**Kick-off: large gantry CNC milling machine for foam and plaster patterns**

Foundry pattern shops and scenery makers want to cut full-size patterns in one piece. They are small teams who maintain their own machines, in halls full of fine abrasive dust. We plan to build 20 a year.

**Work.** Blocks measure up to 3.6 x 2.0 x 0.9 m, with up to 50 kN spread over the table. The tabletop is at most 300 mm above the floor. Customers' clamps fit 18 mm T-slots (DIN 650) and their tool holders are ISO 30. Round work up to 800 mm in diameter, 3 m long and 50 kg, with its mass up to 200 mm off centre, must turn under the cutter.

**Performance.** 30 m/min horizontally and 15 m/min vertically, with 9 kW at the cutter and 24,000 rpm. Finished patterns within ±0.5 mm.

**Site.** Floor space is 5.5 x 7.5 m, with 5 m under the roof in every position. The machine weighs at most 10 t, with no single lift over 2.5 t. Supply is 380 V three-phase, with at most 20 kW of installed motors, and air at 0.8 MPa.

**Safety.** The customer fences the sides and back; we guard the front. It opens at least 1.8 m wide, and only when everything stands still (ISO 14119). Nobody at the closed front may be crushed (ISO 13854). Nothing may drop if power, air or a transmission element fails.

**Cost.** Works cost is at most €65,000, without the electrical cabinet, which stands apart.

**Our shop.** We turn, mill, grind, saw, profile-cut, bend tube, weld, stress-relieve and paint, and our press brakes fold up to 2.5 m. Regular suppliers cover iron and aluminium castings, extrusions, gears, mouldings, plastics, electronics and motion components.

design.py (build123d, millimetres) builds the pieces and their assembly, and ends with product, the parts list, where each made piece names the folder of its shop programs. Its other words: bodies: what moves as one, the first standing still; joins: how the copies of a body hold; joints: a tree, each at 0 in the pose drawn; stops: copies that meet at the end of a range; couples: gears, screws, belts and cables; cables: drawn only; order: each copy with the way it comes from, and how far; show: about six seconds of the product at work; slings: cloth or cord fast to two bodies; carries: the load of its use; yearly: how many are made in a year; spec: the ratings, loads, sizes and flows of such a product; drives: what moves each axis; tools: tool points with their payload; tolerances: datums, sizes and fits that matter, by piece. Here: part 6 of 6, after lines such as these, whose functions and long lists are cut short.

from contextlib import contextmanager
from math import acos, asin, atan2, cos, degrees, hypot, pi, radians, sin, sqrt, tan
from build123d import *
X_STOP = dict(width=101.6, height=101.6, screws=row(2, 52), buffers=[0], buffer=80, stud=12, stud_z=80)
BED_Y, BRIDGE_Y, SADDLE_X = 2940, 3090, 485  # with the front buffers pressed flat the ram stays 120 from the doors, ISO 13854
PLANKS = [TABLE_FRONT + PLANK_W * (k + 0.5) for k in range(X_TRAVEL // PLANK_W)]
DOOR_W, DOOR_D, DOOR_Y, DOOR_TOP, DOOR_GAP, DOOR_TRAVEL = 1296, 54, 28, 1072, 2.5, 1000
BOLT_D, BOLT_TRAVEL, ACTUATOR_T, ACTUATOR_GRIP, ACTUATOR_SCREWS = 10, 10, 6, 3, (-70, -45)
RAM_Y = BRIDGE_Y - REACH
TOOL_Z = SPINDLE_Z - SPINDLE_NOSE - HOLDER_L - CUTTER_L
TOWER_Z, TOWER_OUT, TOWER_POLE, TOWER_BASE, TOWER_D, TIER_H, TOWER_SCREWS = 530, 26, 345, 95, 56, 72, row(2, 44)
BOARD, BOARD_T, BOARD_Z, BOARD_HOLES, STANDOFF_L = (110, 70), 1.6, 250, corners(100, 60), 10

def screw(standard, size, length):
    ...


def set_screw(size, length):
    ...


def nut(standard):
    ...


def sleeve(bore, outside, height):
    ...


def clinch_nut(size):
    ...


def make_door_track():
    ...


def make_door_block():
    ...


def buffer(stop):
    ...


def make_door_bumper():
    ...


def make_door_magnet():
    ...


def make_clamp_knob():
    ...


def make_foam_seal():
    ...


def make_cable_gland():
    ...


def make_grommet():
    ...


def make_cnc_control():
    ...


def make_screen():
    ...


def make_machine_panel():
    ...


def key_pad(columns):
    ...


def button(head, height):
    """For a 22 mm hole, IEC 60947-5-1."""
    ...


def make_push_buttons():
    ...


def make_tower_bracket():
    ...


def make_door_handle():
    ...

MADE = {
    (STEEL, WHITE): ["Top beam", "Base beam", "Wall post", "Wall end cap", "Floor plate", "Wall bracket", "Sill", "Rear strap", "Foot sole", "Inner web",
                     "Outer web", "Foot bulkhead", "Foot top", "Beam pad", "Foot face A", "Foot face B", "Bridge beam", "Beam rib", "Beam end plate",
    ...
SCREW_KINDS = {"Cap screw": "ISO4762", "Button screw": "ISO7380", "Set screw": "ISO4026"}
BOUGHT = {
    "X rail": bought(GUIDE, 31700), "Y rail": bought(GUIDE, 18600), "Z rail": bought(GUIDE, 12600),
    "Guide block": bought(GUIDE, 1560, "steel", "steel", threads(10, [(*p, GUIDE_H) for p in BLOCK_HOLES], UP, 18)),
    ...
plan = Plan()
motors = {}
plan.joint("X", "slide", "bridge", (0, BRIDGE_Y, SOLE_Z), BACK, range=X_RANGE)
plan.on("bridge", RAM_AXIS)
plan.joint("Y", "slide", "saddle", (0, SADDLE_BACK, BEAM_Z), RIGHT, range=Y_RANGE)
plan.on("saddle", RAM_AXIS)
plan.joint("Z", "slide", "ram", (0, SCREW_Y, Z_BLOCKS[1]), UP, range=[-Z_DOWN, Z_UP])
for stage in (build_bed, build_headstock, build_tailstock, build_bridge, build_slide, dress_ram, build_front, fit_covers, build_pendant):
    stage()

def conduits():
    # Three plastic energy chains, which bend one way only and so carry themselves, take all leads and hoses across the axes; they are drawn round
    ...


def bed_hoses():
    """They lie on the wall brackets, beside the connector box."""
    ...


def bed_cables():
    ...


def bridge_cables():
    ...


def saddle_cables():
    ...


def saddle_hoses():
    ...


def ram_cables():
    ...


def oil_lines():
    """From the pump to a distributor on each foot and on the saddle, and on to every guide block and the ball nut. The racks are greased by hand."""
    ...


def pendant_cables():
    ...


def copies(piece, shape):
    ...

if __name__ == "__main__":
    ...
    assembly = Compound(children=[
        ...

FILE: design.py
        *copies("Door track", make_door_track()),  # Door track
        *copies("Door block", make_door_block()),  # Door block
        *copies("Door bumper", make_door_bumper()),  # Door bumper
        *copies("Door magnet", make_door_magnet()),  # Door magnet
        *copies("Locknut M4", nut("ISO10511 M4")),  # Locknut M4
        *copies("Door handle", make_door_handle()),  # Door handle
        *copies("Pane stud", sleeve(0, 4, 15)),  # Pane stud
        *copies("X buffer", buffer(X_STOP)),  # X buffer
        *copies("Cable gland", make_cable_gland()),  # Cable gland
        *copies("Grommet", make_grommet()),  # Grommet
        *copies("Clinch nut M4", clinch_nut(4)),  # Clinch nut M4
        *copies("Clamp knob", make_clamp_knob()),  # Clamp knob
        *copies("CNC control", make_cnc_control()),  # CNC control
        *copies("Screen", make_screen()),  # Screen
        *copies("Machine panel", make_machine_panel()),  # Machine panel
        *copies("Letter keys", key_pad(5)),  # Letter keys
        *copies("Number keys", key_pad(4)),  # Number keys
        *copies("Push buttons", make_push_buttons()),  # Push buttons
        *copies("Emergency stop button", button(48, 34)),  # Emergency stop button
        *copies("Override knob", button(52, 22)),  # Override knob
        *copies("Tower bracket", make_tower_bracket()),  # Tower bracket
        *copies("Tower pole", sleeve(16, 20, TOWER_POLE)),  # Tower pole
        *copies("Tower base", sleeve(0, TOWER_D, TOWER_BASE)),  # Tower base
        *copies("Green lamp", sleeve(0, TOWER_D, TIER_H)),  # Green lamp
        *copies("Amber lamp", sleeve(0, TOWER_D, TIER_H)),  # Amber lamp
        *copies("Red lamp", sleeve(0, TOWER_D, TIER_H)),  # Red lamp
        *copies("Tower cap", sleeve(0, TOWER_D, 20)),  # Tower cap
        *copies("Foam seal", make_foam_seal()),  # Foam seal
        *copies("Standoff", sleeve(3, 4.2, STANDOFF_L)),  # Standoff
        *copies("Button screw M3x8", screw("ISO7380", 3, 8)),  # Button screw M3x8
        *copies("Button screw M4x12", screw("ISO7380", 4, 12)),  # Button screw M4x12
        *copies("Button screw M5x10", screw("ISO7380", 5, 10)),  # Button screw M5x10
        *copies("Button screw M5x12", screw("ISO7380", 5, 12)),  # Button screw M5x12
        *copies("Button screw M6x8", screw("ISO7380", 6, 8)),  # Button screw M6x8
        *copies("Button screw M6x12", screw("ISO7380", 6, 12)),  # Button screw M6x12
        *copies("Button screw M6x16", screw("ISO7380", 6, 16)),  # Button screw M6x16
        *copies("Cap screw M6x12", screw("ISO4762", 6, 12)),  # Cap screw M6x12
        *copies("Cap screw M6x16", screw("ISO4762", 6, 16)),  # Cap screw M6x16
        *copies("Cap screw M6x20", screw("ISO4762", 6, 20)),  # Cap screw M6x20
        *copies("Cap screw M6x30", screw("ISO4762", 6, 30)),  # Cap screw M6x30
        *copies("Cap screw M8x20", screw("ISO4762", 8, 20)),  # Cap screw M8x20
        *copies("Cap screw M8x25", screw("ISO4762", 8, 25)),  # Cap screw M8x25
        *copies("Cap screw M8x30", screw("ISO4762", 8, 30)),  # Cap screw M8x30
        *copies("Cap screw M8x35", screw("ISO4762", 8, 35)),  # Cap screw M8x35
        *copies("Cap screw M8x40", screw("ISO4762", 8, 40)),  # Cap screw M8x40
        *copies("Cap screw M8x80, thread lock", screw("ISO4762", 8, 80)),  # Cap screw M8x80, thread lock
        *copies("Cap screw M8x100", screw("ISO4762", 8, 100)),  # Cap screw M8x100
        *copies("Cap screw M8x120", screw("ISO4762", 8, 120)),  # Cap screw M8x120
        *copies("Cap screw M10x25", screw("ISO4762", 10, 25)),  # Cap screw M10x25
        *copies("Cap screw M10x35", screw("ISO4762", 10, 35)),  # Cap screw M10x35
        *copies("Cap screw M10x40", screw("ISO4762", 10, 40)),  # Cap screw M10x40
        *copies("Cap screw M10x50", screw("ISO4762", 10, 50)),  # Cap screw M10x50
        *copies("Cap screw M10x65", screw("ISO4762", 10, 65)),  # Cap screw M10x65
        *copies("Cap screw M12x25, thread lock", screw("ISO4762", 12, 25)),  # Cap screw M12x25, thread lock
        *copies("Cap screw M12x35", screw("ISO4762", 12, 35)),  # Cap screw M12x35
        *copies("Cap screw M12x60", screw("ISO4762", 12, 60)),  # Cap screw M12x60
        *copies("Cap screw M12x120", screw("ISO4762", 12, 120)),  # Cap screw M12x120
        *copies("Cap screw M16x55", screw("ISO4762", 16, 55)),  # Cap screw M16x55
        *copies("Set screw M6x6, thread lock", set_screw(6, 6)),  # Set screw M6x6, thread lock
        *copies("Set screw M6x10, thread lock", set_screw(6, 10)),  # Set screw M6x10, thread lock
    ])

product = {
    "name": "Gantry CNC milling machine",
    "yearly": 20,
    "pieces": {**{piece: {"folder": piece.lower().replace(" ", "_"), "material": material, "finish": finish} for (material, finish), pieces in MADE.items() for piece in pieces},
               **BOUGHT,
               **{piece: {"bought": f"{standard} {piece.split()[2].rstrip(',')}"} for piece in plan.places for kind, standard in SCREW_KINDS.items() if piece.startswith(kind)}},
    "bodies": plan.bodies,
    "joins": plan.joins,
    "joints": plan.joints,

    "stops": plan.stops,
    "couples": plan.couples,
    "slings": plan.slings,
    "drives": [
        {"joint": "X", "by": motors["X right"], "rated": 2345, "peak": 6700, "speed": 500},
        {"joint": "Y", "by": motors["Y"], "rated": 2345, "peak": 6700, "speed": 500},
        {"joint": "Z", "by": motors["Z"], "rated": 6780, "peak": 20000, "speed": 250, "brake": True},
        {"joint": "A", "by": motors["A"], "rated": 200, "peak": 280, "speed": 180, "brake": True},  # limited by the belt
        {"joint": "spindle", "by": motors["spindle"], "rated": 7.2, "peak": 8.6, "speed": 144000},
    ],
    "tools": [{"on": "Foam cutter-1", "at": [SADDLE_X, RAM_Y, TOOL_Z], "payload_kg": 5}],
    # The cabinet stands apart and plugs into the base connector box. Its rails:
    #   380 V three-phase, 40 A, from the isolator through breakers and two self-holding safety contactors: spindle inverter with braking resistor, and a 220 V transformer for the servo drives
    #   24 V, 10 A, from a switched supply: control, panel, lamp board, switches, door locks, valves, oiler, and the Z and A brakes
    # Air and coolant enter no terminal box (IEC 60204-1); their hoses run unbroken through the chains:
    #   air at 8 bar to the saddle's manifold: from the receiver for the balance cylinders, and from ahead of its non-return valve for rod locks, tool release and nose purge
    #   coolant from the chiller beside the cabinet, through the bulkhead to the spindle and back
    # Loads, and what reaches them (the X, Y and Z chains carry the leads on from box to box and to the ram, each with its earth):
    #   X right, X left, Y and A servos, 7.5 A, 22 A peak: a 30 A drive each; orange 4 x 2.5 mm2 lead, green encoder lead
    #   Z servo, 6 A, 18 A peak: a 30 A drive; its orange lead and A's also have the brake's pair, from the drive's brake relay
    #   spindle, 18 A: an 11 kW inverter; orange 4 x 4 mm2 lead, green lead for encoder, clamp sensors and thermistor, two air and two coolant hoses
    #   five overtravel switches, air pressure switch, tool setter, tool release valve and oiler: 24 V inputs and outputs of the control, black leads
    #   four emergency stops (pendant, both aisles, headstock) and both door locks: two channels each to the safety relay. It lets the drives brake spindle
    #     and axes, and after 3 s drops both contactors, both brakes and the rod lock valve (stop category 1)
    #   door lock solenoids: from the standstill monitor, only when spindle and axes stand; without power the doors stay locked
    #   screw sensor: to the same monitor, which vents the rod locks if the Z screw doesn't turn with its motor
    #   earth: a green-yellow lead from the boxes' earth bars to a stud on the right wall, X trough, bridge, saddle and ram, and a bond from the bed to each wall
    #   signal tower: three outputs of the control, through the lamp board
    "cables": [*conduits(), *bed_hoses(), *bed_cables(), *bridge_cables(), *saddle_cables(), *saddle_hoses(), *ram_cables(), *oil_lines(), *pendant_cables()],
    "order": plan.order,
    "show": [
        {"move": {"right bolt": BOLT_TRAVEL, "left bolt": BOLT_TRAVEL}, "seconds": 0.1},
        {"move": {"right door": DOOR_TRAVEL, "left door": DOOR_TRAVEL}, "seconds": 0.7},
        {"move": {"right door": 0, "left door": 0}, "seconds": 0.7},
        {"move": {"right bolt": 0, "left bolt": 0}, "seconds": 0.1},
        {"move": {"X": -900, "Y": -900, "Z": 600, "spindle": 720}, "seconds": 1.2},
        {"move": {"Z": -150, "spindle": 1440}, "seconds": 0.8},
        {"move": {"Y": 300, "spindle": 2520}, "seconds": 1.2, "steady": True},
        {"move": {"X": 1800, "Y": -SADDLE_X, "Z": 350, "spindle": 3960}, "seconds": 1.5},
        {"move": {"A": 360, "X": 1100, "spindle": 5040}, "seconds": 1.2, "steady": True},
    ],
    "carries": [{"on": [f"Table plank-{k + 1}" for k in range(len(PLANKS))], "newtons": 50000}],  # 550 kg a square metre
    "tolerances": {"together": [["Beam pad", "Foot top"], ["Tie flange", "Base beam"]]},  # reamed once they are aligned and screwed
    "spec": {"grams": 8200000, "volts": 380, "watts": 20000},
}
